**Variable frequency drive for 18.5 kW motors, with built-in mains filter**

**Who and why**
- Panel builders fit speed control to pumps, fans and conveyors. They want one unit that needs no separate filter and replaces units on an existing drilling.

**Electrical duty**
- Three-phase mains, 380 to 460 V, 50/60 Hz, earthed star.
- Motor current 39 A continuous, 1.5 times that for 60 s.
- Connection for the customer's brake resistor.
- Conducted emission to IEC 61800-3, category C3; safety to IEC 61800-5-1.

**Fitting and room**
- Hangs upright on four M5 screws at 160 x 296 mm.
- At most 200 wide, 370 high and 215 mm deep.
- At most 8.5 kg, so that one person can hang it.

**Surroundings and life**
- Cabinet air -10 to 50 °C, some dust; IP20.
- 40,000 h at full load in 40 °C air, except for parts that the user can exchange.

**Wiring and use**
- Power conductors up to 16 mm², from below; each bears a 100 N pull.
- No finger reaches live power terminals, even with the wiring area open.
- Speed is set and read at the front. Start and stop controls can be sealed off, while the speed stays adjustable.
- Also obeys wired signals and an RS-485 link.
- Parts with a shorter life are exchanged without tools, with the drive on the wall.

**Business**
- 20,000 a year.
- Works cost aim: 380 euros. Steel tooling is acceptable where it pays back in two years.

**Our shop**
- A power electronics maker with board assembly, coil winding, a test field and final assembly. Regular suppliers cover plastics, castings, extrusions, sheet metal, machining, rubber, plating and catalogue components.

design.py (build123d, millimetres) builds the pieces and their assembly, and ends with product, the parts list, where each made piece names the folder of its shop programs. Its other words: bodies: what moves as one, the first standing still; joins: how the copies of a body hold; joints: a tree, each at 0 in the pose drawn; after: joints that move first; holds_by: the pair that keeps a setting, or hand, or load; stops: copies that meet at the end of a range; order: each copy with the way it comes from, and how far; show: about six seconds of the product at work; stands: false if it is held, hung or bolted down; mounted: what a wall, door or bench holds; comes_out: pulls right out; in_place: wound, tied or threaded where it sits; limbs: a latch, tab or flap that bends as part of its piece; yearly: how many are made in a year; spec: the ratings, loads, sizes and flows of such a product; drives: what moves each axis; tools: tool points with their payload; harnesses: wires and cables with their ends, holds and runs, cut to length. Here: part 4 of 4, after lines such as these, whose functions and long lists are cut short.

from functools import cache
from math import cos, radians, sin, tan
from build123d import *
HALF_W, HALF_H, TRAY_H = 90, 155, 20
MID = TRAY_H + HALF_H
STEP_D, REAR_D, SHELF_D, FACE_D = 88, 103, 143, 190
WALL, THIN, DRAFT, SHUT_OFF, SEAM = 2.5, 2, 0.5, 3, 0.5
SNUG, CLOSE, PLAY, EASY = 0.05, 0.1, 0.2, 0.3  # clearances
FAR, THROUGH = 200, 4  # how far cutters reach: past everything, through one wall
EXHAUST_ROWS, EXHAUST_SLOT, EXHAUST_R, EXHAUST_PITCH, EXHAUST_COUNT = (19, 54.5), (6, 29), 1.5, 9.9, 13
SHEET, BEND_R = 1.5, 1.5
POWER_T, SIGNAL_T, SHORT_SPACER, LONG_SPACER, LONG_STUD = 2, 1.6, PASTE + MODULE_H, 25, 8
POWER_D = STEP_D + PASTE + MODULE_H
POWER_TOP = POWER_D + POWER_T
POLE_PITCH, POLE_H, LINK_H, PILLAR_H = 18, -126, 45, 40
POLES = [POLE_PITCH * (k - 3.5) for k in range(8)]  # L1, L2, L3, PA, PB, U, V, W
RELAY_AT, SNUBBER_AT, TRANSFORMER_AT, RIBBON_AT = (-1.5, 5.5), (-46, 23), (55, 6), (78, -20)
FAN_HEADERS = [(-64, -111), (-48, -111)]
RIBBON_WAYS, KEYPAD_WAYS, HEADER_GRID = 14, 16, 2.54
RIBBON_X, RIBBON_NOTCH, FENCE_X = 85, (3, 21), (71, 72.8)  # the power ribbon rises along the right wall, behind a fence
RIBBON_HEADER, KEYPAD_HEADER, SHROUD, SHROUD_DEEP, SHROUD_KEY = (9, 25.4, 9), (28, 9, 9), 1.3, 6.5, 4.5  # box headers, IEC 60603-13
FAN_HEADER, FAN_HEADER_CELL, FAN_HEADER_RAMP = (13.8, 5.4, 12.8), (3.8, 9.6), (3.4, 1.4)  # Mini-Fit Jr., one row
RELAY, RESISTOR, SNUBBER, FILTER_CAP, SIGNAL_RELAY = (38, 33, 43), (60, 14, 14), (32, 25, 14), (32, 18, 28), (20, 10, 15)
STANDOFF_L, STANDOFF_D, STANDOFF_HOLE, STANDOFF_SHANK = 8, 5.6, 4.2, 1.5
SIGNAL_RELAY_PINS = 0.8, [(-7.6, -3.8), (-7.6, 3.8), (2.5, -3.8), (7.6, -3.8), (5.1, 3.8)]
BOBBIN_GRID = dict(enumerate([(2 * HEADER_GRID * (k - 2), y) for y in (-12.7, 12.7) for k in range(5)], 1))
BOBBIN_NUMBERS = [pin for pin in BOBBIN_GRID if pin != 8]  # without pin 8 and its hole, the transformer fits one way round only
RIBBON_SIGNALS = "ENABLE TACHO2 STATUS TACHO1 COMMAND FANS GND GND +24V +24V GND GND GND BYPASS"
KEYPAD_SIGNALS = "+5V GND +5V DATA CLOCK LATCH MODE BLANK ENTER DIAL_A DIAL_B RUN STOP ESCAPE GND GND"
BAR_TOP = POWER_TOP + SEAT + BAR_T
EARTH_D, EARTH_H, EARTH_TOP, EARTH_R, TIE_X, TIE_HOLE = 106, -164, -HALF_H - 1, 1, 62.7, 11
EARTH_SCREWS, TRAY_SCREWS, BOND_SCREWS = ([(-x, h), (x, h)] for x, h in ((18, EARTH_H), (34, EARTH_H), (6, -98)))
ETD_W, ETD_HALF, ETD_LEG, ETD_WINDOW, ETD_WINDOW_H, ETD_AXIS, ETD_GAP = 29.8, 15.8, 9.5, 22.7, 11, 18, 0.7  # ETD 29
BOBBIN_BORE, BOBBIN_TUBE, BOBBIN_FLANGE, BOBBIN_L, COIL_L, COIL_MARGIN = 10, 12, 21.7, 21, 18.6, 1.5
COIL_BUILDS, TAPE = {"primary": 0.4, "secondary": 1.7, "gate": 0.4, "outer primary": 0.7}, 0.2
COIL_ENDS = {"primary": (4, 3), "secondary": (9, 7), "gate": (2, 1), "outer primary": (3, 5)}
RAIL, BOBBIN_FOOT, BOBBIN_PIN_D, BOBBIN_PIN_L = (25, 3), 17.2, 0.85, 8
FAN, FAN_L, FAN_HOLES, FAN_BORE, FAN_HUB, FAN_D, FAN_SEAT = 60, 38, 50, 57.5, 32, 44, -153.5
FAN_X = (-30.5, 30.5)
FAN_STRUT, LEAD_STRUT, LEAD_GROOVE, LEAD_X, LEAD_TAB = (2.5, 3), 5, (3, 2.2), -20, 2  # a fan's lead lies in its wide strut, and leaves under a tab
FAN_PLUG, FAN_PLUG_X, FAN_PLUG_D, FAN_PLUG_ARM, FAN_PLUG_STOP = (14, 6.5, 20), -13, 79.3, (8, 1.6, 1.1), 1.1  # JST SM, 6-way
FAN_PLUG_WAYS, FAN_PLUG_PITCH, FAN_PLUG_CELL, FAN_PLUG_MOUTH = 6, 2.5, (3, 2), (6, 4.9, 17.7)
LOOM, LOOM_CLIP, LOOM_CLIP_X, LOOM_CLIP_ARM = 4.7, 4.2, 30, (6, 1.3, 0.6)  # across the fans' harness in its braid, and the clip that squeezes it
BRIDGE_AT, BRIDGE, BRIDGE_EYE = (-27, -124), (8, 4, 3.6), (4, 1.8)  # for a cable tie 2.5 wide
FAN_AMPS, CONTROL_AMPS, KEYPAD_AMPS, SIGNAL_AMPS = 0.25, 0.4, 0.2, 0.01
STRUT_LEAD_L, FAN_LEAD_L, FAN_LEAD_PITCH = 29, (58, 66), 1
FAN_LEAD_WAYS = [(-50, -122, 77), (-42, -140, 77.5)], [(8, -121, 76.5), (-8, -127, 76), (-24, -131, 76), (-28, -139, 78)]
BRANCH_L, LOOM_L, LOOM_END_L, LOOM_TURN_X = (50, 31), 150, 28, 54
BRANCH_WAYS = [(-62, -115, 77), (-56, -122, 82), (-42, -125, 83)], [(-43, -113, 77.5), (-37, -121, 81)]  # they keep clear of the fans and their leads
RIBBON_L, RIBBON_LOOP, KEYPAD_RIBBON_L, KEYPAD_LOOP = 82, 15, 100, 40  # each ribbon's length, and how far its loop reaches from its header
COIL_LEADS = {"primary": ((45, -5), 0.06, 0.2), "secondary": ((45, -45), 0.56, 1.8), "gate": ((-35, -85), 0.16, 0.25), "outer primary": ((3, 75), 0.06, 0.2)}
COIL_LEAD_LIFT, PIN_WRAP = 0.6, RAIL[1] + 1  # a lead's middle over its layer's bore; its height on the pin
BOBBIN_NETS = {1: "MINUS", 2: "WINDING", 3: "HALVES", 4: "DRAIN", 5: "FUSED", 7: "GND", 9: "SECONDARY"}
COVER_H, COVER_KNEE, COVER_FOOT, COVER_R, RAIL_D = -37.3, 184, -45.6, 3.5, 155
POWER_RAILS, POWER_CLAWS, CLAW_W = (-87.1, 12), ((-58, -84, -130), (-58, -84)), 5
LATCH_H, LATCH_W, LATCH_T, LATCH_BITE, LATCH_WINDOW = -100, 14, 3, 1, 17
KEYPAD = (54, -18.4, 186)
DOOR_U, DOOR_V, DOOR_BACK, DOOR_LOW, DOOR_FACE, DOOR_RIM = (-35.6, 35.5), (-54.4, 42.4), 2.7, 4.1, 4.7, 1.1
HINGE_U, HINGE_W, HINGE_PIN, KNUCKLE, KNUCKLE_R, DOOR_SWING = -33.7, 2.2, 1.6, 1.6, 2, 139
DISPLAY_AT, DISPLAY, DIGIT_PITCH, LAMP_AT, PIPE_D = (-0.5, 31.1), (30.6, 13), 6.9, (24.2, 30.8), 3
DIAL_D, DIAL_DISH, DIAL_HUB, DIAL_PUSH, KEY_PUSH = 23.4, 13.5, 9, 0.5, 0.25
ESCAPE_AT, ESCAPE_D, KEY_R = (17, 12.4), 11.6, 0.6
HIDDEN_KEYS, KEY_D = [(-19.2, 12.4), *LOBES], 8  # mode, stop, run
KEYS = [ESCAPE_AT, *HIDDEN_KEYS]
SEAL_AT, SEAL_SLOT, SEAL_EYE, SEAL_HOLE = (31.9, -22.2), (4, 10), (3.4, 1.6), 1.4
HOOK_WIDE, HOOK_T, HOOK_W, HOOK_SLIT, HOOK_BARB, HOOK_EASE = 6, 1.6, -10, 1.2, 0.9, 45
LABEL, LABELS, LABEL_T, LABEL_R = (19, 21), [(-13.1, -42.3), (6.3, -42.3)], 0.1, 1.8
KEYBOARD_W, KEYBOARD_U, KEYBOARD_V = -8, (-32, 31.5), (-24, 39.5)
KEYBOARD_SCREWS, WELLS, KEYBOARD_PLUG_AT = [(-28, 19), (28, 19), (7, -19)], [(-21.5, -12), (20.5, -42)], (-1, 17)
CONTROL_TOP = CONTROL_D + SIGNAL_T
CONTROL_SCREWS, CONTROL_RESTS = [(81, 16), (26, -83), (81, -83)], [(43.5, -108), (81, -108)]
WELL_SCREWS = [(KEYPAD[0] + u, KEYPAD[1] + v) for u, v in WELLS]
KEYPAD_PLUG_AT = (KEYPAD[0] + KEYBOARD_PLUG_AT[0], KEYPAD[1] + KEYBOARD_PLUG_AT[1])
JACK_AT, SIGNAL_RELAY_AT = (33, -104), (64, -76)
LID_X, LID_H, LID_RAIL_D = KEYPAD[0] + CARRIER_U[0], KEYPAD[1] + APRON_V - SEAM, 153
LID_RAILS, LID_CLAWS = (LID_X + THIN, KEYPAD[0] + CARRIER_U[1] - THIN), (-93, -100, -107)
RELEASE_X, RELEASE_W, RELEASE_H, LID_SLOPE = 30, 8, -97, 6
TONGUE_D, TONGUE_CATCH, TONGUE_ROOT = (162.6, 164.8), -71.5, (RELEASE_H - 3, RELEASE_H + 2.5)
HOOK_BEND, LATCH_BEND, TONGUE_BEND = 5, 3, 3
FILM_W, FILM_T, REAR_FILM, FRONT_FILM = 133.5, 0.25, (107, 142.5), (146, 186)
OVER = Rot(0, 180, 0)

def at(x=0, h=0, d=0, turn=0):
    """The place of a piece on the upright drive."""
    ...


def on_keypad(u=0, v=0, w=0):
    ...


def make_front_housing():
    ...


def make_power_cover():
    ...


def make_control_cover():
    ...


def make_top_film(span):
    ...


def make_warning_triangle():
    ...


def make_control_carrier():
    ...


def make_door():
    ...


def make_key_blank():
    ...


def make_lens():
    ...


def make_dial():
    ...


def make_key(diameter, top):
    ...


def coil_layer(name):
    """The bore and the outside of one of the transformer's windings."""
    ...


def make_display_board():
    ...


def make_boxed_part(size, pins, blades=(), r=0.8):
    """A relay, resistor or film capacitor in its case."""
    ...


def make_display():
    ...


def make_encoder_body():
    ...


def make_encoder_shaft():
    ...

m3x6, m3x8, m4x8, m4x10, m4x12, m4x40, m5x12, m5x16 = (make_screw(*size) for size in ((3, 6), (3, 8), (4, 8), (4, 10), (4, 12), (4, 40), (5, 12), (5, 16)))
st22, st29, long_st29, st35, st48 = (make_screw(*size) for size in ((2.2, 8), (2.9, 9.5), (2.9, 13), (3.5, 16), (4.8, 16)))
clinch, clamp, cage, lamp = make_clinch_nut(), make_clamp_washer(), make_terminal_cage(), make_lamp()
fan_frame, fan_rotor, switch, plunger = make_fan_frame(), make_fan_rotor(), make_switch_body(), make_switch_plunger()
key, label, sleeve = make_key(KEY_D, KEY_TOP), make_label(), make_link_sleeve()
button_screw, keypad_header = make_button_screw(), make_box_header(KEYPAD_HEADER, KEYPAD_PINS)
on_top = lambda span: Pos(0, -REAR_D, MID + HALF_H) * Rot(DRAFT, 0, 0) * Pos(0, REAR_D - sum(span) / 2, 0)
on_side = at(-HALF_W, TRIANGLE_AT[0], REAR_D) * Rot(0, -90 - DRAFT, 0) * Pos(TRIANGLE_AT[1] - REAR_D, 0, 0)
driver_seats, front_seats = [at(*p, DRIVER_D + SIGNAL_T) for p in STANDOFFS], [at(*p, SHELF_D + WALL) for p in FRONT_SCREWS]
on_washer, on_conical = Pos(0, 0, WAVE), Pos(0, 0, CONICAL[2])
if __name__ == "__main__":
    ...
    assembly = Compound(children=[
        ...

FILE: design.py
        at(*SIGNAL_RELAY_AT, CONTROL_TOP) * make_boxed_part(SIGNAL_RELAY, SIGNAL_RELAY_PINS),  # Signal relay-1
        at(*KEYPAD_PLUG_AT, CONTROL_TOP) * keypad_header,  # Keypad header-1
        *[at(*p, CONTROL_TOP) * st29 for p in CONTROL_SCREWS],  # Control screw
        *[at(*p, CONTROL_TOP + THIN) * long_st29 for p in WELL_SCREWS],  # Carrier screw
        on_keypad() * make_control_carrier(),  # Control carrier-1
        on_keypad(w=KEYBOARD_W - SIGNAL_T) * make_display_board(),  # Display board-1
        on_keypad(*KEYBOARD_PLUG_AT, KEYBOARD_W - SIGNAL_T) * Rot(180, 0, 0) * keypad_header,  # Keypad header-2
        on_keypad(*DISPLAY_AT, KEYBOARD_W) * make_display(),  # Display-1
        on_keypad(*LAMP_AT, KEYBOARD_W) * lamp,  # Power lamp-1
        on_keypad(w=KEYBOARD_W) * make_encoder_body(),  # Encoder body-1
        on_keypad(w=KEYBOARD_W) * make_encoder_shaft(),  # Encoder shaft-1
        *[on_keypad(*p, KEYBOARD_W) * switch for p in KEYS],  # Switch body
        *[on_keypad(*p, KEYBOARD_W) * plunger for p in KEYS],  # Switch plunger
        *[on_keypad(*p, KEYBOARD_W - SIGNAL_T) * OVER * st22 for p in KEYBOARD_SCREWS],  # Display screw
        on_keypad(*ESCAPE_AT) * make_key(ESCAPE_D, DOOR_FACE),  # Escape key-1
        *[on_keypad(*p) * key for p in HIDDEN_KEYS],  # Key
        on_keypad() * make_dial(),  # Dial-1
        on_keypad() * make_lens(),  # Lens-1
        on_keypad() * make_door(),  # Door-1
        on_keypad() * make_key_blank(),  # Key blank-1
        *[on_keypad(*p, DOOR_FACE + LABEL_T) * label for p in LABELS],  # Label
        at() * make_front_housing(),  # Front housing-1
        *[place * on_washer * m3x8 for place in front_seats],  # Front screw
        at() * make_power_cover(),  # Power cover-1
        at() * make_control_cover(),  # Control cover-1
        on_top(REAR_FILM) * make_top_film(REAR_FILM),  # Rear top film-1
        on_top(FRONT_FILM) * make_top_film(FRONT_FILM),  # Front top film-1
        on_side * make_warning_triangle(),  # Warning triangle-1
    ])


def point(x, h, d):
    return [x, -d, MID + h]


def keypad_point(u, v, w):
    return point(KEYPAD[0] + u, KEYPAD[1] + v, KEYPAD[2] + w)


def copies(name, last, first=1):
    return [f"{name}-{k}" for k in range(first, last + 1)]


def made(name, material, finish, **more):
    return {name: {"folder": name.lower().replace(" ", "_"), "material": material, "finish": finish, **more}}


def bought(name, sold_as, material, finish, grams, **more):
    return {name: {"bought": sold_as, "material": material, "finish": finish, "grams": grams, **more}}


def joined(names, to, how):
    return [[name, to, how] for name in names]


FRONT, BACK, UP, DOWN, LEFT, RIGHT = [0, -1, 0], [0, 1, 0], [0, 0, 1], [0, 0, -1], [-1, 0, 0], [1, 0, 0]


def put(*names, way=FRONT, travel=30):
    return {"put": list(names), "from": way, "travel": travel}


def fan_wires(fan, size, start, end):
    """A fan's three wires, between two ends with the pins that they begin at."""
    cores = ("FAN_RETURN", "black", FAN_AMPS), ("+24V", "red", FAN_AMPS), (f"FAN_PULSE{fan}", "yellow", SIGNAL_AMPS)
    return [[net, *[f"{name}.{pin + k}" for name, pin in (start, end)], f"{size} 105 C {colour}", amps] for k, (net, colour, amps) in enumerate(cores)]


def fan_leads():
    """Each fan's own lead leaves its strut under a tab, and drops in front of the fans to the one plug that both share."""
    top, tab_d, fans = FAN_SEAT + FAN_L - LEAD_GROOVE[1] / 2, FAN_D + (FAN - LEAD_TAB) / 2, list(enumerate(FAN_X, 1))
    motors = {f"fan{k}": {"on": f"Fan frame-{k}", "by": "lead", "at": point(x + LEAD_X / 3, top, FAN_D - LEAD_X / 3), "out": [-1, -1, 0], "row": [1, -1, 0], "pitch": FAN_LEAD_PITCH} for k, x in fans}
    return {
        "name": "Fan leads", "after": "Fan plug-1",
        "ends": {**motors, "plug": {"on": "Fan carrier-1", "drawn": "Fan plug-1", **fan_plug_end(LEFT), "mates": "Fan harness.fans"}},
        "holds": {f"tab{k}": {"by": f"Fan frame-{k}", "at": point(x + LEAD_X, top, tab_d), "along": FRONT} for k, x in fans},
        "runs": [[f"fan{k}", STRUT_LEAD_L, point(x + LEAD_X, top, FAN_D - LEAD_X), f"tab{k}", length, *[point(*p) for p in way], "plug"] for (k, x), length, way in zip(fans, FAN_LEAD_L, FAN_LEAD_WAYS)],
        "wires": [wire for k, _ in fans for wire in fan_wires(k, "AWG26", (f"fan{k}", 1), ("plug", 3 * k - 2))]}


def fan_plug_end(side):
    return {"by": f"JST SM {FAN_PLUG_WAYS}", "at": point(FAN_PLUG_X + side[0] * FAN_PLUG[0] / 2, FAN_SEAT + FAN_PLUG[2] / 2, FAN_PLUG_D), "out": side, "row": UP}


def fan_harness():
    """From the power board to the fans' plug. Its loop, between the tie on the deck and the clip on the carrier, lets the carrier come right out before it is unplugged."""
    (x, h), d = BRIDGE_AT, STEP_D - BRIDGE[2] - LOOM / 2
    clip_h, clip_d = FAN_SEAT + LOOM / 2, FAN_PLUG_D - (FAN_PLUG[1] - LOOM) / 2
    loop = point(LOOM_TURN_X, h, d), point(LOOM_TURN_X + (h - clip_h) / 2, (h + clip_h) / 2, (d + clip_d) / 2), point(LOOM_TURN_X, clip_h, clip_d)
    headers = {f"header{k}": {"on": f"Fan header-{k}", "by": "Mini-Fit 1x3", "at": point(*p, POWER_D - FAN_HEADER[2]), "out": BACK, "row": RIGHT,
                              "keyed": "by length: the shorter branch doesn't reach the far header"} for k, p in enumerate(FAN_HEADERS, 1)}
    return {
        "name": "Fan harness", "after": "Front screw-1",
        "ends": {**headers, "fans": {"on": "Fan plug-1", **fan_plug_end(RIGHT), "mates": "Fan leads.plug"}},
        "holds": {"tie": {"tie": "Rear housing-1", "at": point(x, h, d), "along": RIGHT},
                  "clip": {"by": "Fan carrier-1", "at": point(LOOM_CLIP_X, clip_h, clip_d), "along": LEFT, "after": "@fans"}},
        "runs": [*[[header, length, *[point(*p) for p in way], "tie"] for header, length, way in zip(headers, BRANCH_L, BRANCH_WAYS)],
                 {"via": ["tie", LOOM_L, *loop, "clip"], "cover": "braid"}, ["clip", LOOM_END_L, "fans"]],
        "wires": [wire for k, header in enumerate(headers, 1) for wire in fan_wires(k, "AWG24", (header, 1), ("fans", 3 * k - 2))]}


def ribbon(signals, supply, amps, start, end):
    """Wired pin to pin; the cores of the supply share its current, as do those of its return."""
    nets = signals.split()
    return {"kind": f"ribbon {len(nets)}-way", "from": start, "to": end,
            "cores": [[net, str(pin), str(pin), "red" if pin == 1 else "grey", round(amps / nets.count(net), 2) if net in (supply, "GND") else SIGNAL_AMPS] for pin, net in enumerate(nets, 1)]}


def power_ribbon():
    """It leaves its plug away from the live side and rises behind the fence; its slack stands over the upper plug, which lifts out into it."""
    (x, h), low, high = RIBBON_AT, POWER_TOP + RIBBON_HEADER[2], CONTROL_TOP + RIBBON_HEADER[2]
    plug, r = {"by": f"IDC {RIBBON_WAYS}", "out": FRONT, "row": UP}, RIBBON_X - x
    way = (RIBBON_X, low + r), (RIBBON_X, SHELF_D), (RIBBON_X, high + RIBBON_LOOP - r), (x, high + RIBBON_LOOP), (x - r, high + RIBBON_LOOP - r)
    return {
        "name": "Power ribbon", "after": "Choke screw-1",
        "ends": {"power": {"on": "Ribbon header-1", **plug, "at": point(x, h, low), "exit": RIGHT},
                 "control": {"on": "Ribbon header-2", **plug, "at": point(x, h, high), "exit": LEFT, "after": "Control screw-1"}},
        "runs": [["power", RIBBON_L, *[point(across, h, d) for across, d in way], "control"]],
        "cables": [ribbon(RIBBON_SIGNALS, "+24V", CONTROL_AMPS, "power", "control")]}


def keypad_ribbon():
    """Between two plugs that stand back to back; its loop lets the keypad be lifted and unplugged."""
    (x, h), low, high = KEYPAD_PLUG_AT, CONTROL_TOP + KEYPAD_HEADER[2], KEYPAD[2] + KEYBOARD_W - SIGNAL_T - KEYPAD_HEADER[2]
    plug, turn = {"by": f"IDC {KEYPAD_WAYS}", "row": RIGHT, "exit": DOWN}, h - KEYPAD_LOOP
    return {
        "name": "Keypad ribbon", "after": "Control screw-1",
        "ends": {"control": {"on": "Keypad header-1", **plug, "at": point(x, h, low), "out": FRONT},
                 "display": {"on": "Keypad header-2", **plug, "at": point(x, h, high), "out": BACK}},
        "runs": [["control", KEYPAD_RIBBON_L, point(x, turn, low), point(x, turn - (high - low) / 2, (low + high) / 2), point(x, turn, high), "display"]],
        "cables": [ribbon(KEYPAD_SIGNALS, "+5V", KEYPAD_AMPS, "control", "display")]}

def coil_leads(name):
    """A winding's two ends, in PTFE sleeves: through or round the flange's foot, and wrapped and soldered onto their pins."""
    (x, h), (turns, section, amps), ends, runs = TRANSFORMER_AT, COIL_LEADS[name], {}, []
    winding, radius = f"{name.capitalize()} winding-1", coil_layer(name)[0] / 2 + COIL_LEAD_LIFT
    for pin, turn in zip(COIL_ENDS[name], turns):
        u, v = BOBBIN_GRID[pin]
        side = v / abs(v)
        start = Vector(point(x + radius * sin(radians(turn)), h + side * (COIL_L / 2 + SEAM), POWER_TOP + ETD_AXIS - radius * cos(radians(turn))))
        end = Vector(point(x + u, h + v - side * BOBBIN_PIN_D / 2, POWER_TOP + PIN_WRAP))
        way = (end - start).normalized()
        ends[f"coil{pin}"] = {"on": winding, "by": "lead", "at": list(start), "out": list(way) if abs(u) < BOBBIN_FOOT / 2 else BACK}
        ends[f"pin{pin}"] = {"on": f"Bobbin pin-{BOBBIN_NUMBERS.index(pin) + 1}", "by": "solder", "at": list(end), "out": list(-way)}
        runs.append([f"coil{pin}", round((end - start).length - 1 + CLOSE, 1), f"pin{pin}"])
    return {"name": f"{name.capitalize()} leads", "after": winding, "ends": ends, "runs": runs,
            "wires": [[BOBBIN_NETS[pin], f"coil{pin}.1", f"pin{pin}.1", f"{section} mm2 PTFE white", amps] for pin in COIL_ENDS[name]]}


CASE, GREY, BLACK, YELLOW, STEEL = "PC-ABS V0", "#5a5d63 plastic", "black plastic", "#e6cf00 plastic", "galvanised steel DX51D"
KEY_NAMES, KEY_CAPS, FAN_NAMES = ["escape key", "mode key", "stop key", "run key"], ["Escape key-1", *copies("Key", 3)], ["left fan", "right fan"]
POWER_FRONT = ["Precharge relay-1", *copies("Precharge resistor", 2), "Snubber capacitor-1", "Ribbon header-1", "Supply fuse-1", "Charge lamp-1", *copies("Driver socket", 11)]
POWER_BACK = copies("Bus capacitor", 8) + copies("Fan header", 2)
FILTER_PARTS = copies("Filter capacitor", 6) + copies("Varistor", 3) + ["Earth capacitor-1", "Return capacitor-1", "Damper capacitor-1", "Damper resistor-1"]
CONTROL_PARTS = ["Serial socket-1", "Logic terminals-1", "Analogue terminals-1", "Relay terminals-1", "Signal relay-1", "Keypad header-1", "Ribbon header-2"]
MODULES = ["Inverter module-1", "Rectifier module-1"]
COIL = [f"{name.capitalize()} {layer}-1" for name in COIL_BUILDS for layer in ("winding", "tape")]

product = {
    "name": "Variable frequency drive 18.5 kW",
    "yearly": 20000,
    "pieces": {
        **made("Back plate", STEEL, "zinc steel"),
        **made("Heat sink", "aluminium 6063-T6", "aluminium"),
        **made("Earth plate", STEEL, "zinc steel"),
        **made("Rear housing", "PC V0", GREY),  # its deck lies on the hot sink
        **made("Middle housing", CASE, GREY),
        **made("Front housing", CASE, GREY),
        **made("Power cover", CASE, GREY),
        **made("Control cover", CASE, GREY),
        **made("Control carrier", CASE, GREY),
        **made("Fan carrier", CASE, GREY),
        **made("Door", CASE, GREY),
        **made("Key blank", CASE, GREY),
        **made("Escape key", CASE, GREY),
        **made("Key", CASE, GREY),
        **made("Dial", CASE, "#00ac56 plastic"),
        **made("Lens", "PC V0", "clear"),
        **made("Rear top film", "PC V0", "#777b84 plastic"),
        **made("Front top film", "PC V0", "#777b84 plastic"),
        **made("Label", "polyester film", "white plastic"),
        **made("Warning triangle", "polyester film", YELLOW),
        **made("Terminal block", "PA6-GF30 V0", BLACK),
        **made("Terminal guard", "PC V0", "clear"),
        **made("Wire floor", "PC V0", "clear"),
        **made("Mains link", "copper ETP", "tin"),
        **made("Motor terminal", "copper ETP", "tin"),
        **made("Terminal cage", "steel DC01", "zinc steel"),
        **made("Capacitor gasket", "rubber EPDM", "black rubber"),
        **made("Clamp washer", "steel DC01", "zinc steel"),
        **made("Pillar", "brass C360", "tin"),
        **made("Short spacer", "brass C360", "tin"),
        **made("Choke base", "PBT-GF30 V0", BLACK),
        **made("Choke core", "nanocrystalline iron ribbon", "#2f5fa8 plastic"),
        **made("Choke winding", "copper winding", "copper"),
        **made("Choke spider", "PBT-GF30 V0", BLACK),
        **made("Transformer core", "ceramic ferrite MnZn", "#2e2e30 plastic"),
        **made("Bobbin", "PBT-GF30 V0", BLACK),
        **made("Primary winding", "copper winding", "copper"),
        **made("Gate winding", "copper winding", "copper"),
        **made("Secondary winding", "copper winding", "copper"),
        **made("Outer primary winding", "copper winding", "copper"),
        **made("Primary tape", "insulation winding", YELLOW),
        **made("Secondary tape", "insulation winding", YELLOW),
        **made("Gate tape", "insulation winding", YELLOW),
        **made("Outer primary tape", "insulation winding", YELLOW),
        **made("Power board", "FR4", "#1d6b3a plastic"),
        **made("Driver board", "FR4", "#1d6b3a plastic"),
        **made("Filter board", "FR4", "#1d6b3a plastic"),
        **made("Control board", "FR4", "#1d6b3a plastic"),
        **made("Display board", "FR4", "#1d6b3a plastic"),
        **bought("Inverter module", "IGBT six-pack module 1200 V 100 A with open emitters, brake chopper and thermistor, bears a short circuit for 8 us, 122 x 62 x 17, loss 330 W", "PBT-GF30 V0", "#e4e0d2 plastic", 300),
        **bought("Rectifier module", "three-phase diode bridge module 1600 V 145 A, 107.5 x 45 x 17, loss 110 W", "PBT-GF30 V0", "#e4e0d2 plastic", 180),
        **bought("Inverter paste", "thermal paste film 122 x 62 x 0.1", "thermal paste", "white plastic", 2),  # both are paste, stencilled onto the modules
        **bought("Rectifier paste", "thermal paste film 107.5 x 45 x 0.1", "thermal paste", "white plastic", 1),
        **bought("Bus capacitor", "snap-in electrolytic capacitor 1200 uF 450 V, ripple 4.6 A and 5000 h at 105 C, 35 x 90", "aluminium", "#20242c plastic", 115),
        **bought("Snubber capacitor", "film capacitor 0.68 uF 1000 V, low profile, pitch 27.5", "PBT-GF30 V0", "#2a62b0 plastic", 14),
        **bought("Filter capacitor", "film capacitor X1 2.2 uF 330 V AC, pitch 27.5", "PBT-GF30 V0", "#d8b92c plastic", 19),
        **bought("Earth capacitor", "film capacitor Y2 100 nF 300 V AC, pitch 15", "PBT-GF30 V0", "#2a62b0 plastic", 4),
        **bought("Return capacitor", "film capacitor Y2 470 nF 300 V AC, pitch 27.5", "PBT-GF30 V0", "#2a62b0 plastic", 16),
        **bought("Damper capacitor", "film capacitor Y2 1 uF 300 V AC, pitch 37.5", "PBT-GF30 V0", "#2a62b0 plastic", 40),
        **bought("Damper resistor", "cemented wirewound resistor 47 ohm 7 W, 35 x 9 x 9", "ceramic", "white plastic", 7),
        **bought("Varistor", "varistor disc 20 mm 550 V AC", "ceramic", "#2a62b0 plastic", 11),
        **bought("Precharge relay", "board power relay 80 A, coil 24 V 1.9 W, 38 x 33 x 43", "PBT-GF30 V0", BLACK, 95),
        **bought("Precharge resistor", "cemented wirewound resistor 47 ohm 25 W, pulse 625 J, 60 x 14 x 14", "ceramic", "white plastic", 26),
        **bought("Signal relay", "board relay, changeover 5 A 250 V, coil 24 V 0.4 W", "PBT-GF30 V0", BLACK, 6),
        **bought("Ribbon header", "IDC box header 2 x 7, pitch 2.54, keyed, gold-plated pins", "PBT-GF30 V0", BLACK, 2),
        **bought("Fan header", "Mini-Fit Jr. header 1 x 3, upright, pitch 4.2, tinned pins", "PA6 V0", "white plastic", 1.3),
        **bought("Keypad header", "IDC box header 2 x 8, pitch 2.54, keyed, gold-plated pins", "PBT-GF30 V0", BLACK, 2.2),
        **bought("Fan plug", "JST SM wire-to-wire receptacle housing 6-way, pitch 2.5, with tinned crimp pins", "PA6 V0", BLACK, 1.5),
        **bought("Supply fuse", "cartridge fuse 6.3 x 32, 1 A 1000 V DC, breaks 10 kA, sand-filled, with wire ends for soldering", "ceramic", "white plastic", 3),
        **bought("Light pipe", "panel light pipe 3 x 30, with crush ribs", "PC", "clear", 0.3),
        **bought("Driver header", "pin header 1 x 4, pitch 2.54, gold-plated pins", "PBT-GF30 V0", BLACK, 0.3),
        **bought("Driver socket", "socket strip 1 x 4, pitch 2.54, 5 high, gold-plated contacts", "PBT-GF30 V0", BLACK, 0.3),
        **bought("Standoff", "knurled broaching standoff for boards, M3 x 8, hole 4.2", "steel", "tin", 1.2, threads=[{"male": False, "d": 3, "pitch": 0.5, "from": [0, 0, STANDOFF_L], "to": [0, 0, -STANDOFF_SHANK]}]),
        **bought("Link sleeve", "heat-shrink sleeve 12/4, adhesive-lined polyolefin, 600 V, 140 long", "polyolefin", BLACK, 2, flexible=True),
        **bought("Serial socket", "RJ45 socket 8P8C, shielded", "PBT-GF30 V0", "nickel", 4),
        **bought("Logic terminals", "board screw terminal 8-way, pitch 3.81", "PA6 V0", "#3f9a56 plastic", 6),
        **bought("Analogue terminals", "board screw terminal 4-way, pitch 3.81, tall", "PA6 V0", "#3f9a56 plastic", 4),
        **bought("Relay terminals", "board screw terminal 3-way, pitch 5.08, tall", "PA6 V0", "#3f9a56 plastic", 5),
        **bought("Display", "four-digit LED display, red, 7.6 mm, 5 V 0.3 W", "PC", "#302e2f plastic", 3.5),  # its two lamps share the line of the fourth decimal point
        **bought("Encoder body", "rotary encoder 12 mm, 24 detents, with push switch", "PBT-GF30", BLACK, 1.5),
        **bought("Encoder shaft", "rotary encoder 12 mm, 24 detents, with push switch", "acetal (POM)", BLACK, 0.4),
        **bought("Switch body", "tactile switch 6 x 6 x 4.3, 2.5 N, spring return", "PA6", BLACK, 0.2),
        **bought("Switch plunger", "tactile switch 6 x 6 x 4.3, 2.5 N, spring return", "PA6", BLACK, 0.05),
        **bought("Fan frame", "axial fan 60 x 60 x 38, brushless motor 24 V 6 W, 7000 rpm, ball bearings, tacho, three leads AWG26", "PBT-GF30 V0", BLACK, 90),
        **bought("Fan rotor", "axial fan 60 x 60 x 38, brushless motor 24 V 6 W, 7000 rpm, ball bearings, tacho, three leads AWG26", "PBT-GF30 V0", BLACK, 35),
        **bought("Long spacer", "hexagon spacer M4 x 25, male-female", "brass", "nickel", 9,
                 threads=[{"male": True, "d": 4, "pitch": 0.7, "from": [0, 0, 0], "to": [0, 0, -LONG_STUD]}, {"male": False, "d": 4, "pitch": 0.7, "from": [0, 0, LONG_SPACER], "to": [0, 0, LONG_SPACER - LONG_STUD - 1]}]),
        **bought("Bobbin pin", "tinned solder pin 0.85 x 8", "phosphor bronze", "tin", 0.04),
        "Charge lamp": {"bought": "LED 3", "finish": "red plastic"},  # fed by the bus itself; it shows beside the power terminals when their cover is off
        "Power lamp": {"bought": "LED 3", "finish": "red plastic"},  # on the keypad, fed by the 5 V
        **{name: {"bought": "ISO7045 M4x8"} for name in ("Bond screw", "Board screw")},
        "Deck screw": {"bought": "ISO7045 M4x10"},
        "Deck washer": {"bought": "ISO7089 M4"},
        "Earth screw": {"bought": "ISO7045 M5x16"},
        **{name: {"bought": "ISO7045 M5x12"} for name in ("Module screw", "Bar screw", "Terminal screw")},
        **{name: {"bought": "TAPPING 2.9x9.5"} for name in ("Tray screw", "Control screw", "Anchor screw")},
        **{name: {"bought": "ISO7045 M3x8"} for name in ("Driver screw", "Front screw")},
        "Sink screw": {"bought": "ISO7380 M4x8"},  # with a locking patch on the thread
        "Block screw": {"bought": "ISO7045 M4x12"},
        "Choke screw": {"bought": "ISO7045 M4x40"},
        "Floor screw": {"bought": "ISO7045 M3x6"},
        "Display screw": {"bought": "TAPPING 2.2x8"},
        "Carrier screw": {"bought": "TAPPING 2.9x13"},
        "Housing screw": {"bought": "TAPPING 3.5x16"},
        "Fan screw": {"bought": "TAPPING 4.8x16"},
        "Earth nut": {"bought": "CLINCH M5"},
        **bought("Spring washer", "conical spring washer DIN 6796 M5, 5.3 x 11 x 1.2", "spring steel", "zinc steel", 0.7),
        **{name: {"bought": f"DIN137 M{d}"} for d, name in enumerate(("Small lock washer", "Lock washer", "Module washer"), 3)},
        "Post insert": {"bought": "INSERT M4x8"},
        **{name: {"bought": "INSERT M3x5"} for name in ("Shelf insert", "Guard insert")},
    },
    "bodies": {
        "frame": ["Back plate-1"],
        **{name: [f"Fan rotor-{k}"] for k, name in enumerate(FAN_NAMES, 1)},
        "dial": ["Dial-1", "Encoder shaft-1"],
        **{name: [cap, f"Switch plunger-{k}"] for k, (name, cap) in enumerate(zip(KEY_NAMES, KEY_CAPS), 1)},
        "door": ["Door-1", "Key blank-1", *copies("Label", 2)],
        "power cover": ["Power cover-1"],
        "control cover": ["Control cover-1"],
    },
    "joins": [
        *joined(copies("Post insert", 5), "Rear housing-1", "press"),  # these knurled inserts and the next are melted in
        *joined(copies("Shelf insert", 4), "Middle housing-1", "press"),
        ["Guard insert-1", "Terminal guard-1", "press"],
        ["Light pipe-1", "Middle housing-1", "press"],
        ["Capacitor gasket-1", "Rear housing-1", "glue"],
        *joined(copies("Earth nut", 2), "Earth plate-1", "press"),
        *[[f"Link sleeve-{k}", f"Mains link-{k}", "glue"] for k in (1, 2, 3)],
        *joined(copies("Standoff", 5), "Power board-1", "press"),
        *joined(copies("Bobbin pin", 9), "Bobbin-1", "overmould"),
        ["Dial-1", "Encoder shaft-1", "press"],  # on its crush ribs; the flat carries the torque
        *joined(MODULES + POWER_FRONT + POWER_BACK + copies("Motor terminal", 5) + copies("Bobbin pin", 9), "Power board-1", "solder"),
        *joined(copies("Driver header", 11), "Driver board-1", "solder"),
        *joined(FILTER_PARTS + copies("Mains link", 3) + copies("Choke winding", 3), "Filter board-1", "solder"),
        *joined(CONTROL_PARTS, "Control board-1", "solder"),
        *joined(["Display-1", "Power lamp-1", "Encoder body-1", "Keypad header-2", *copies("Switch body", 4)], "Display board-1", "solder"),
        *joined(["Choke base-1", *copies("Choke winding", 3)], "Choke core-1", "glue"),
        *[[layer, under, "glue"] for layer, under in zip(COIL, ["Bobbin-1", *COIL])],  # windings are held by their own turns and the impregnating varnish
        *joined(["Bobbin-1", "Transformer core-2"], "Transformer core-1", "glue"),
        *joined(copies("Label", 2), "Door-1", "glue"),
        ["Rear top film-1", "Middle housing-1", "glue"],
        ["Front top film-1", "Front housing-1", "glue"],
        ["Warning triangle-1", "Rear housing-1", "glue"],
        ["Front housing-1", "Middle housing-1", "snap"],
        ["Terminal guard-1", "Middle housing-1", "snap"],
        ["Fan carrier-1", "Rear housing-1", "snap"],
        ["Fan plug-1", "Fan carrier-1", "snap"],
        ["Lens-1", "Control carrier-1", "snap"],
        ["Key blank-1", "Door-1", "snap"],
        ["Door-1", "Control carrier-1", "snap"],  # the hinge pins, into their knuckles
    ],
    "joints": [
        *[{"name": name, "type": "hinge", "on": "frame", "moves": name, "at": point(x, FAN_SEAT + FAN_L / 2, FAN_D), "axis": DOWN} for name, x in zip(FAN_NAMES, FAN_X)],
        {"name": "dial", "type": "turn-slide", "on": "frame", "moves": "dial", "at": keypad_point(0, 0, KEYBOARD_W / 2), "axis": BACK, "range": {"slide": [0, DIAL_PUSH]}, "holds_by": ["Encoder body-1", "Encoder shaft-1"]},
        *[{"name": name, "type": "slide", "on": "frame", "moves": name, "at": keypad_point(*place, -1), "axis": BACK, "range": [0, KEY_PUSH]} for name, place in zip(KEY_NAMES, KEYS)],
        # the hook's ramp bends it as the door is pulled, and it holds the door only when shut
        {"name": "door", "type": "hinge", "on": "frame", "moves": "door", "at": keypad_point(HINGE_U, 0, HINGE_W), "axis": DOWN, "range": [0, DOOR_SWING], "after": {"door hook": HOOK_BEND}, "holds_by": ["door hook", "Control carrier-1"]},
        # the covers' latches hold only at 0; from there on a cover is in the hand
        {"name": "power cover", "type": "slide", "on": "frame", "moves": "power cover", "at": point(sum(POWER_RAILS) / 2, LATCH_H, RAIL_D), "axis": DOWN, "range": [0, 125], "comes_out": True, "after": {"power latch": LATCH_BEND}, "holds_by": ["Power cover-1", "Front housing-1"]},
        {"name": "control cover", "type": "slide", "on": "frame", "moves": "control cover", "at": point(sum(LID_RAILS) / 2, LATCH_H, LID_RAIL_D), "axis": DOWN, "range": [0, 90], "comes_out": True, "after": {"control latch": TONGUE_BEND}, "holds_by": ["Control cover-1", "Control carrier-1"]},
    ],
    "limbs": [
        {"name": "door hook", "of": "Door-1", "box": [[SEAL_AT[0], SEAL_AT[1] - HOOK_WIDE / 2 - SEAM, HOOK_W - THROUGH], [DOOR_U[1] + 1, SEAL_AT[1] + HOOK_WIDE / 2 + SEAM, DOOR_BACK - PLAY]], "at": keypad_point(DOOR_U[1] - HOOK_T / 2, SEAL_AT[1], DOOR_BACK), "axis": DOWN, "range": [0, HOOK_BEND]},
        {"name": "power latch", "of": "Power cover-1", "box": [[POWER_RAILS[1] - 5, LATCH_H - 8, RAIL_D - 3], [POWER_RAILS[1] - 0.4, LATCH_H + 8, FACE_D - WALL - 1]], "at": point(POWER_RAILS[1] - 2, LATCH_H, FACE_D - WALL - 1), "axis": UP, "range": [0, LATCH_BEND]},
        {"name": "control latch", "of": "Control cover-1", "box": [[RELEASE_X - 3.7, RELEASE_H + 3, TONGUE_D[0] - 1], [RELEASE_X + 3.7, TONGUE_CATCH + 4, TONGUE_D[1] + 2]], "at": point(RELEASE_X, TONGUE_ROOT[1], sum(TONGUE_D) / 2), "axis": LEFT, "range": [0, TONGUE_BEND]},
    ],
    "stops": [
        {"joint": "door", "at": DOOR_SWING, "between": ["Door-1", "Front housing-1"]},
        {"joint": "power cover", "at": 0, "between": ["Power cover-1", "Front housing-1"]},
        {"joint": "control cover", "at": 0, "between": ["Control cover-1", "Control carrier-1"]},
        *[{"joint": name, "at": end, "between": [f"Switch plunger-{k}", f"Switch body-{k}"]} for k, name in enumerate(KEY_NAMES, 1) for end in (0, KEY_PUSH)],
    ],
    "drives": [{"joint": name, "by": [f"Fan frame-{k}", f"Fan rotor-{k}"], "rated": 0.005, "peak": 0.01, "speed": 42000, "brake": False} for k, name in enumerate(FAN_NAMES, 1)],
    # Mains, 3 x 380-460 V, 55.3 A: terminals L1-L3, mains links, filter board and choke, pillars, rectifier. Its 80 A fast fuses are in the installer's panel.
    # DC bus, 513-650 V, 45 A (68 A rms before the capacitors): rectifier, precharge relay and resistors, bus capacitors, inverter and three shunts, in the power board's planes.
    # Motor, 3 x 0-460 V, 39 A, and brake resistor: inverter, the power board's pours, terminals U, V, W and PA, PB.
    # 24 V, 1.2 A from the flyback transformer, behind the supply fuse: both fans (0.25 A each, by the fan harness and their own leads, with tacho), relay coils, control board.
    # 17 V, 0.2 A from its gate winding, on the bus minus: the driver board, with the motor processor, flyback controller and seven gate drivers.
    # Eleven plugs bring it the shunts' signals, bus voltage and module temperature, and take the gate pulses down to the inverter.
    # One brings the brake transistor's collector: its driver trips when the voltage there stays over 9 V while the transistor is on.
    # The ribbon cable takes 24 V to the control board, and its lines for fans and precharge relay; three optocouplers carry serial link and gate enable.
    # 5 V, 0.2 A from the control board: display, lamp, encoder and keys, by the keypad's ribbon cable.
    # Earth: two screws on the earth plate, its tongue, heat sink, back plate, and the spacers to both mains boards.
    # The cables of mains, motor, brake resistor, earth, control strips and serial socket are the installer's.
    "harnesses": [fan_leads(), fan_harness(), power_ribbon(), keypad_ribbon(), *[coil_leads(name) for name in COIL_ENDS]],
    "order": [
        {"put": ["Back plate-1"]},
        put("Heat sink-1"),
        put(*copies("Sink screw", 2), way=LEFT),
        put(*copies("Sink screw", 4, 3), way=RIGHT),
        {"group": "duct", "steps": [{"put": ["Rear housing-1"]}, put(*copies("Post insert", 5)), put("Capacitor gasket-1", way=BACK, travel=100)]},
        put("@duct", travel=100),
        put(*copies("Short spacer", 4), *copies("Deck washer", 4)),
        put(*copies("Lock washer", 14, 11)),
        put(*copies("Deck screw", 4)),
        {"group": "earth", "steps": [{"put": ["Earth plate-1"]}, put(*copies("Earth nut", 2), way=BACK)]},
        put("@earth"),
        put(*copies("Lock washer", 2)),
        put(*copies("Bond screw", 2), *copies("Tray screw", 2)),
        {"group": "transformer", "steps": [
            {"put": ["Bobbin-1"]},
            put(*copies("Bobbin pin", 9), way=BACK),  # they lie in the mould, and the bobbin is moulded round them
            *[{"put": [layer], "in_place": "wound"} for layer in COIL],
            put("Transformer core-1", way=DOWN),
            put("Transformer core-2", way=UP)]},
        *[{"group": f"terminal {k}", "steps": [{"put": [f"Motor terminal-{k}"]}, put(f"Terminal cage-{k + 3}", way=DOWN), put(f"Terminal screw-{k + 3}")]} for k in range(1, 6)],
        *[{"group": name, "steps": [{"put": [module]}, put(*copies("Module washer", *run)), put(*copies("Module screw", *run))]} for name, module, run in zip(("inverter", "rectifier"), MODULES, ((4, 1), (6, 5)))],
        {"group": "power board", "steps": [  # soldered whole by machine, with its modules in a jig that stands for the sink, then varnished
            {"put": ["Power board-1"]},
            put(*copies("Standoff", 5)),
            put(*POWER_FRONT),
            put("@transformer"),
            put(*copies("Pillar", 3)),
            put(*copies("Spring washer", 5, 3), way=BACK),
            put(*copies("Bar screw", 3), way=BACK),
            put(*POWER_BACK, way=BACK),
            put("@inverter", way=BACK),
            put("@rectifier", way=BACK),
            put("Terminal block-1"),
            *[put(f"@terminal {k}", travel=40) for k in range(1, 6)],
            put(*copies("Anchor screw", 8, 4))]},
        put("Inverter paste-1", "Rectifier paste-1"),
        put("@power board", travel=85),  # the modules' screws lie captive under the board, and are driven through its holes
        put(*copies("Lock washer", 6, 3)),
        put(*copies("Board screw", 2), *copies("Block screw", 2), *copies("Long spacer", 5)),
        {"group": "driver board", "steps": [{"put": ["Driver board-1"]}, put(*copies("Driver header", 11), way=BACK)]},
        put("@driver board"),
        put(*copies("Small lock washer", 5)),
        put(*copies("Driver screw", 5)),
        # a sleeve is threaded over the joggle while it is wide, and shrunk in its place
        *[{"group": f"link {k}", "steps": [{"put": [f"Mains link-{k}"]}, {"put": [f"Link sleeve-{k}"], "in_place": "threaded"}, put(f"Terminal cage-{k}", way=DOWN), put(f"Terminal screw-{k}")]} for k in (1, 2, 3)],
        *[put(f"@link {k}", travel=40) for k in (1, 2, 3)],
        put(*copies("Anchor screw", 3)),
        {"group": "choke coil", "steps": [{"put": ["Choke core-1"]}, {"put": copies("Choke winding", 3), "in_place": "wound"}]},
        {"group": "choke", "steps": [{"put": ["Choke base-1"]}, put("@choke coil", travel=40)]},
        {"group": "filter", "steps": [{"put": ["Filter board-1"]}, put(*FILTER_PARTS), put("@choke", travel=40), put("Choke spider-1")]},
        put("@filter"),  # the links are soldered from the front once all screws are tight, so that they set without strain, and their joints are varnished
        put(*copies("Clamp washer", 2)),
        put(*copies("Spring washer", 2), *copies("Spring washer", 8, 6), *copies("Lock washer", 10, 7), "Lock washer-15"),
        put(*copies("Board screw", 6, 3), *copies("Bar screw", 6, 4), *copies("Earth screw", 2), "Choke screw-1"),
        {"group": "middle", "steps": [{"put": ["Middle housing-1"]}, put(*copies("Shelf insert", 4)), put("Light pipe-1", travel=40)]},
        put("@middle", travel=70),
        put(*copies("Housing screw", 4), travel=60),
        {"group": "guard", "steps": [{"put": ["Terminal guard-1"]}, put("Guard insert-1")]},
        put("@guard"),
        put("Wire floor-1"),
        put("Floor screw-1"),
        {"group": "control board", "steps": [{"put": ["Control board-1"]}, put(*CONTROL_PARTS)]},
        put("@control board"),
        put(*copies("Control screw", 3)),
        {"group": "display board", "steps": [
            {"put": ["Display board-1"]},
            put("Display-1", "Power lamp-1"),
            put("Encoder body-1", "Encoder shaft-1"),
            *[put(f"Switch body-{k}", f"Switch plunger-{k}") for k in (1, 2, 3, 4)],
            put("Keypad header-2", way=BACK)]},
        {"group": "keypad", "steps": [
            {"put": ["Control carrier-1"]},
            put("Lens-1"),
            put(*KEY_CAPS, way=BACK, travel=55),
            put("@display board", way=BACK, travel=55),
            put(*copies("Display screw", 3), way=BACK, travel=55),
            put("Dial-1")]},
        put("@keypad"),
        put(*copies("Carrier screw", 2), travel=55),
        {"group": "door", "steps": [{"put": ["Door-1"]}, put("Key blank-1", *copies("Label", 2))]},
        put("@door"),
        put("Front housing-1", travel=70),
        put(*copies("Small lock washer", 9, 6)),
        put(*copies("Front screw", 4)),
        {"group": "fans", "steps": [
            {"put": ["Fan carrier-1"]},
            *[put(f"Fan frame-{k}", f"Fan rotor-{k}", way=UP, travel=45) for k in (1, 2)],
            put(*copies("Fan screw", 8), way=DOWN),
            put("Fan plug-1", way=UP)]},
        put("@fans", way=DOWN, travel=65),  # their harness, plugged and tied through the opening, hangs out of it; it is clipped and plugged to the carrier outside
        put("Power cover-1", way=DOWN, travel=125),
        put("Control cover-1", way=DOWN, travel=90),
        put("Rear top film-1", "Front top film-1", way=UP),
        put("Warning triangle-1", way=LEFT),
    ],
    "show": [
        {"light": True, "move": {"dial.turn": 180}, "seconds": 0.8},
        {"move": {"dial.slide": DIAL_PUSH}, "seconds": 0.15},
        {"move": {"dial.slide": 0, "escape key": KEY_PUSH}, "seconds": 0.15},
        {"move": {"escape key": 0, "door hook": HOOK_BEND}, "seconds": 0.15},
        {"move": {"door": 110}, "seconds": 0.8},
        {"move": {"mode key": KEY_PUSH}, "seconds": 0.15},
        {"move": {"mode key": 0, "run key": KEY_PUSH}, "seconds": 0.15},
        {"move": {"run key": 0, "left fan": 2160, "right fan": 2160, "dial.turn": 540}, "seconds": 2, "steady": True},
        {"move": {"stop key": KEY_PUSH}, "seconds": 0.15},
        {"move": {"stop key": 0, "door": 0, "control latch": TONGUE_BEND, "power latch": LATCH_BEND}, "seconds": 0.7},
        {"move": {"door hook": 0, "control cover": 45, "power cover": 70}, "seconds": 1},
        {"move": {"control cover": 0, "power cover": 0}, "seconds": 0.8},
    ],
    "stands": False,
    "mounted": ["Back plate-1"],
    "spec": {
        "size": [180, 191, 330],
        "grams": 7600,
        "volts": 400, "amps": 39, "hz": 50, "ka": 22, "watts": 18500, "watts_lost": 516, "cooling": "AF", "ip": "IP20",  # the 22 kA holds behind the installer's fuses
        # pull on a 16 mm2 wire, by IEC 60947-1
        "loads": [{"on": name, "newtons": 100, "way": DOWN, "at": place} for name, place in (("Mains link-1", point(POLES[0], POLE_H, BAR_TOP)), ("Motor terminal-4", point(POLES[6], POLE_H, BAR_TOP)), ("Earth plate-1", point(*EARTH_SCREWS[0], EARTH_D + SHEET)))],
        "flows": [{"of": "air", "bar": 0.002, "in": point(FAN_X[0], FAN_SEAT + 2, FAN_D + (FAN_HUB + FAN_BORE) / 4), "out": point(0, HALF_H - 2, EXHAUST_ROWS[1]), "bore": 4}],
        "mates": [["Inverter module-1", "module 17"], ["Heat sink-1", "sink 17"], ["Transformer core-1", "ETD core 29"], ["Bobbin-1", "ETD bobbin 29"], ["Back plate-1", "holes 160"]],  # the holes are at 160 x 296
        "swap": {"pull": DOWN, "grip": "Fan carrier-1", "release": "latch", "live": False, "tools": False},
    },
}
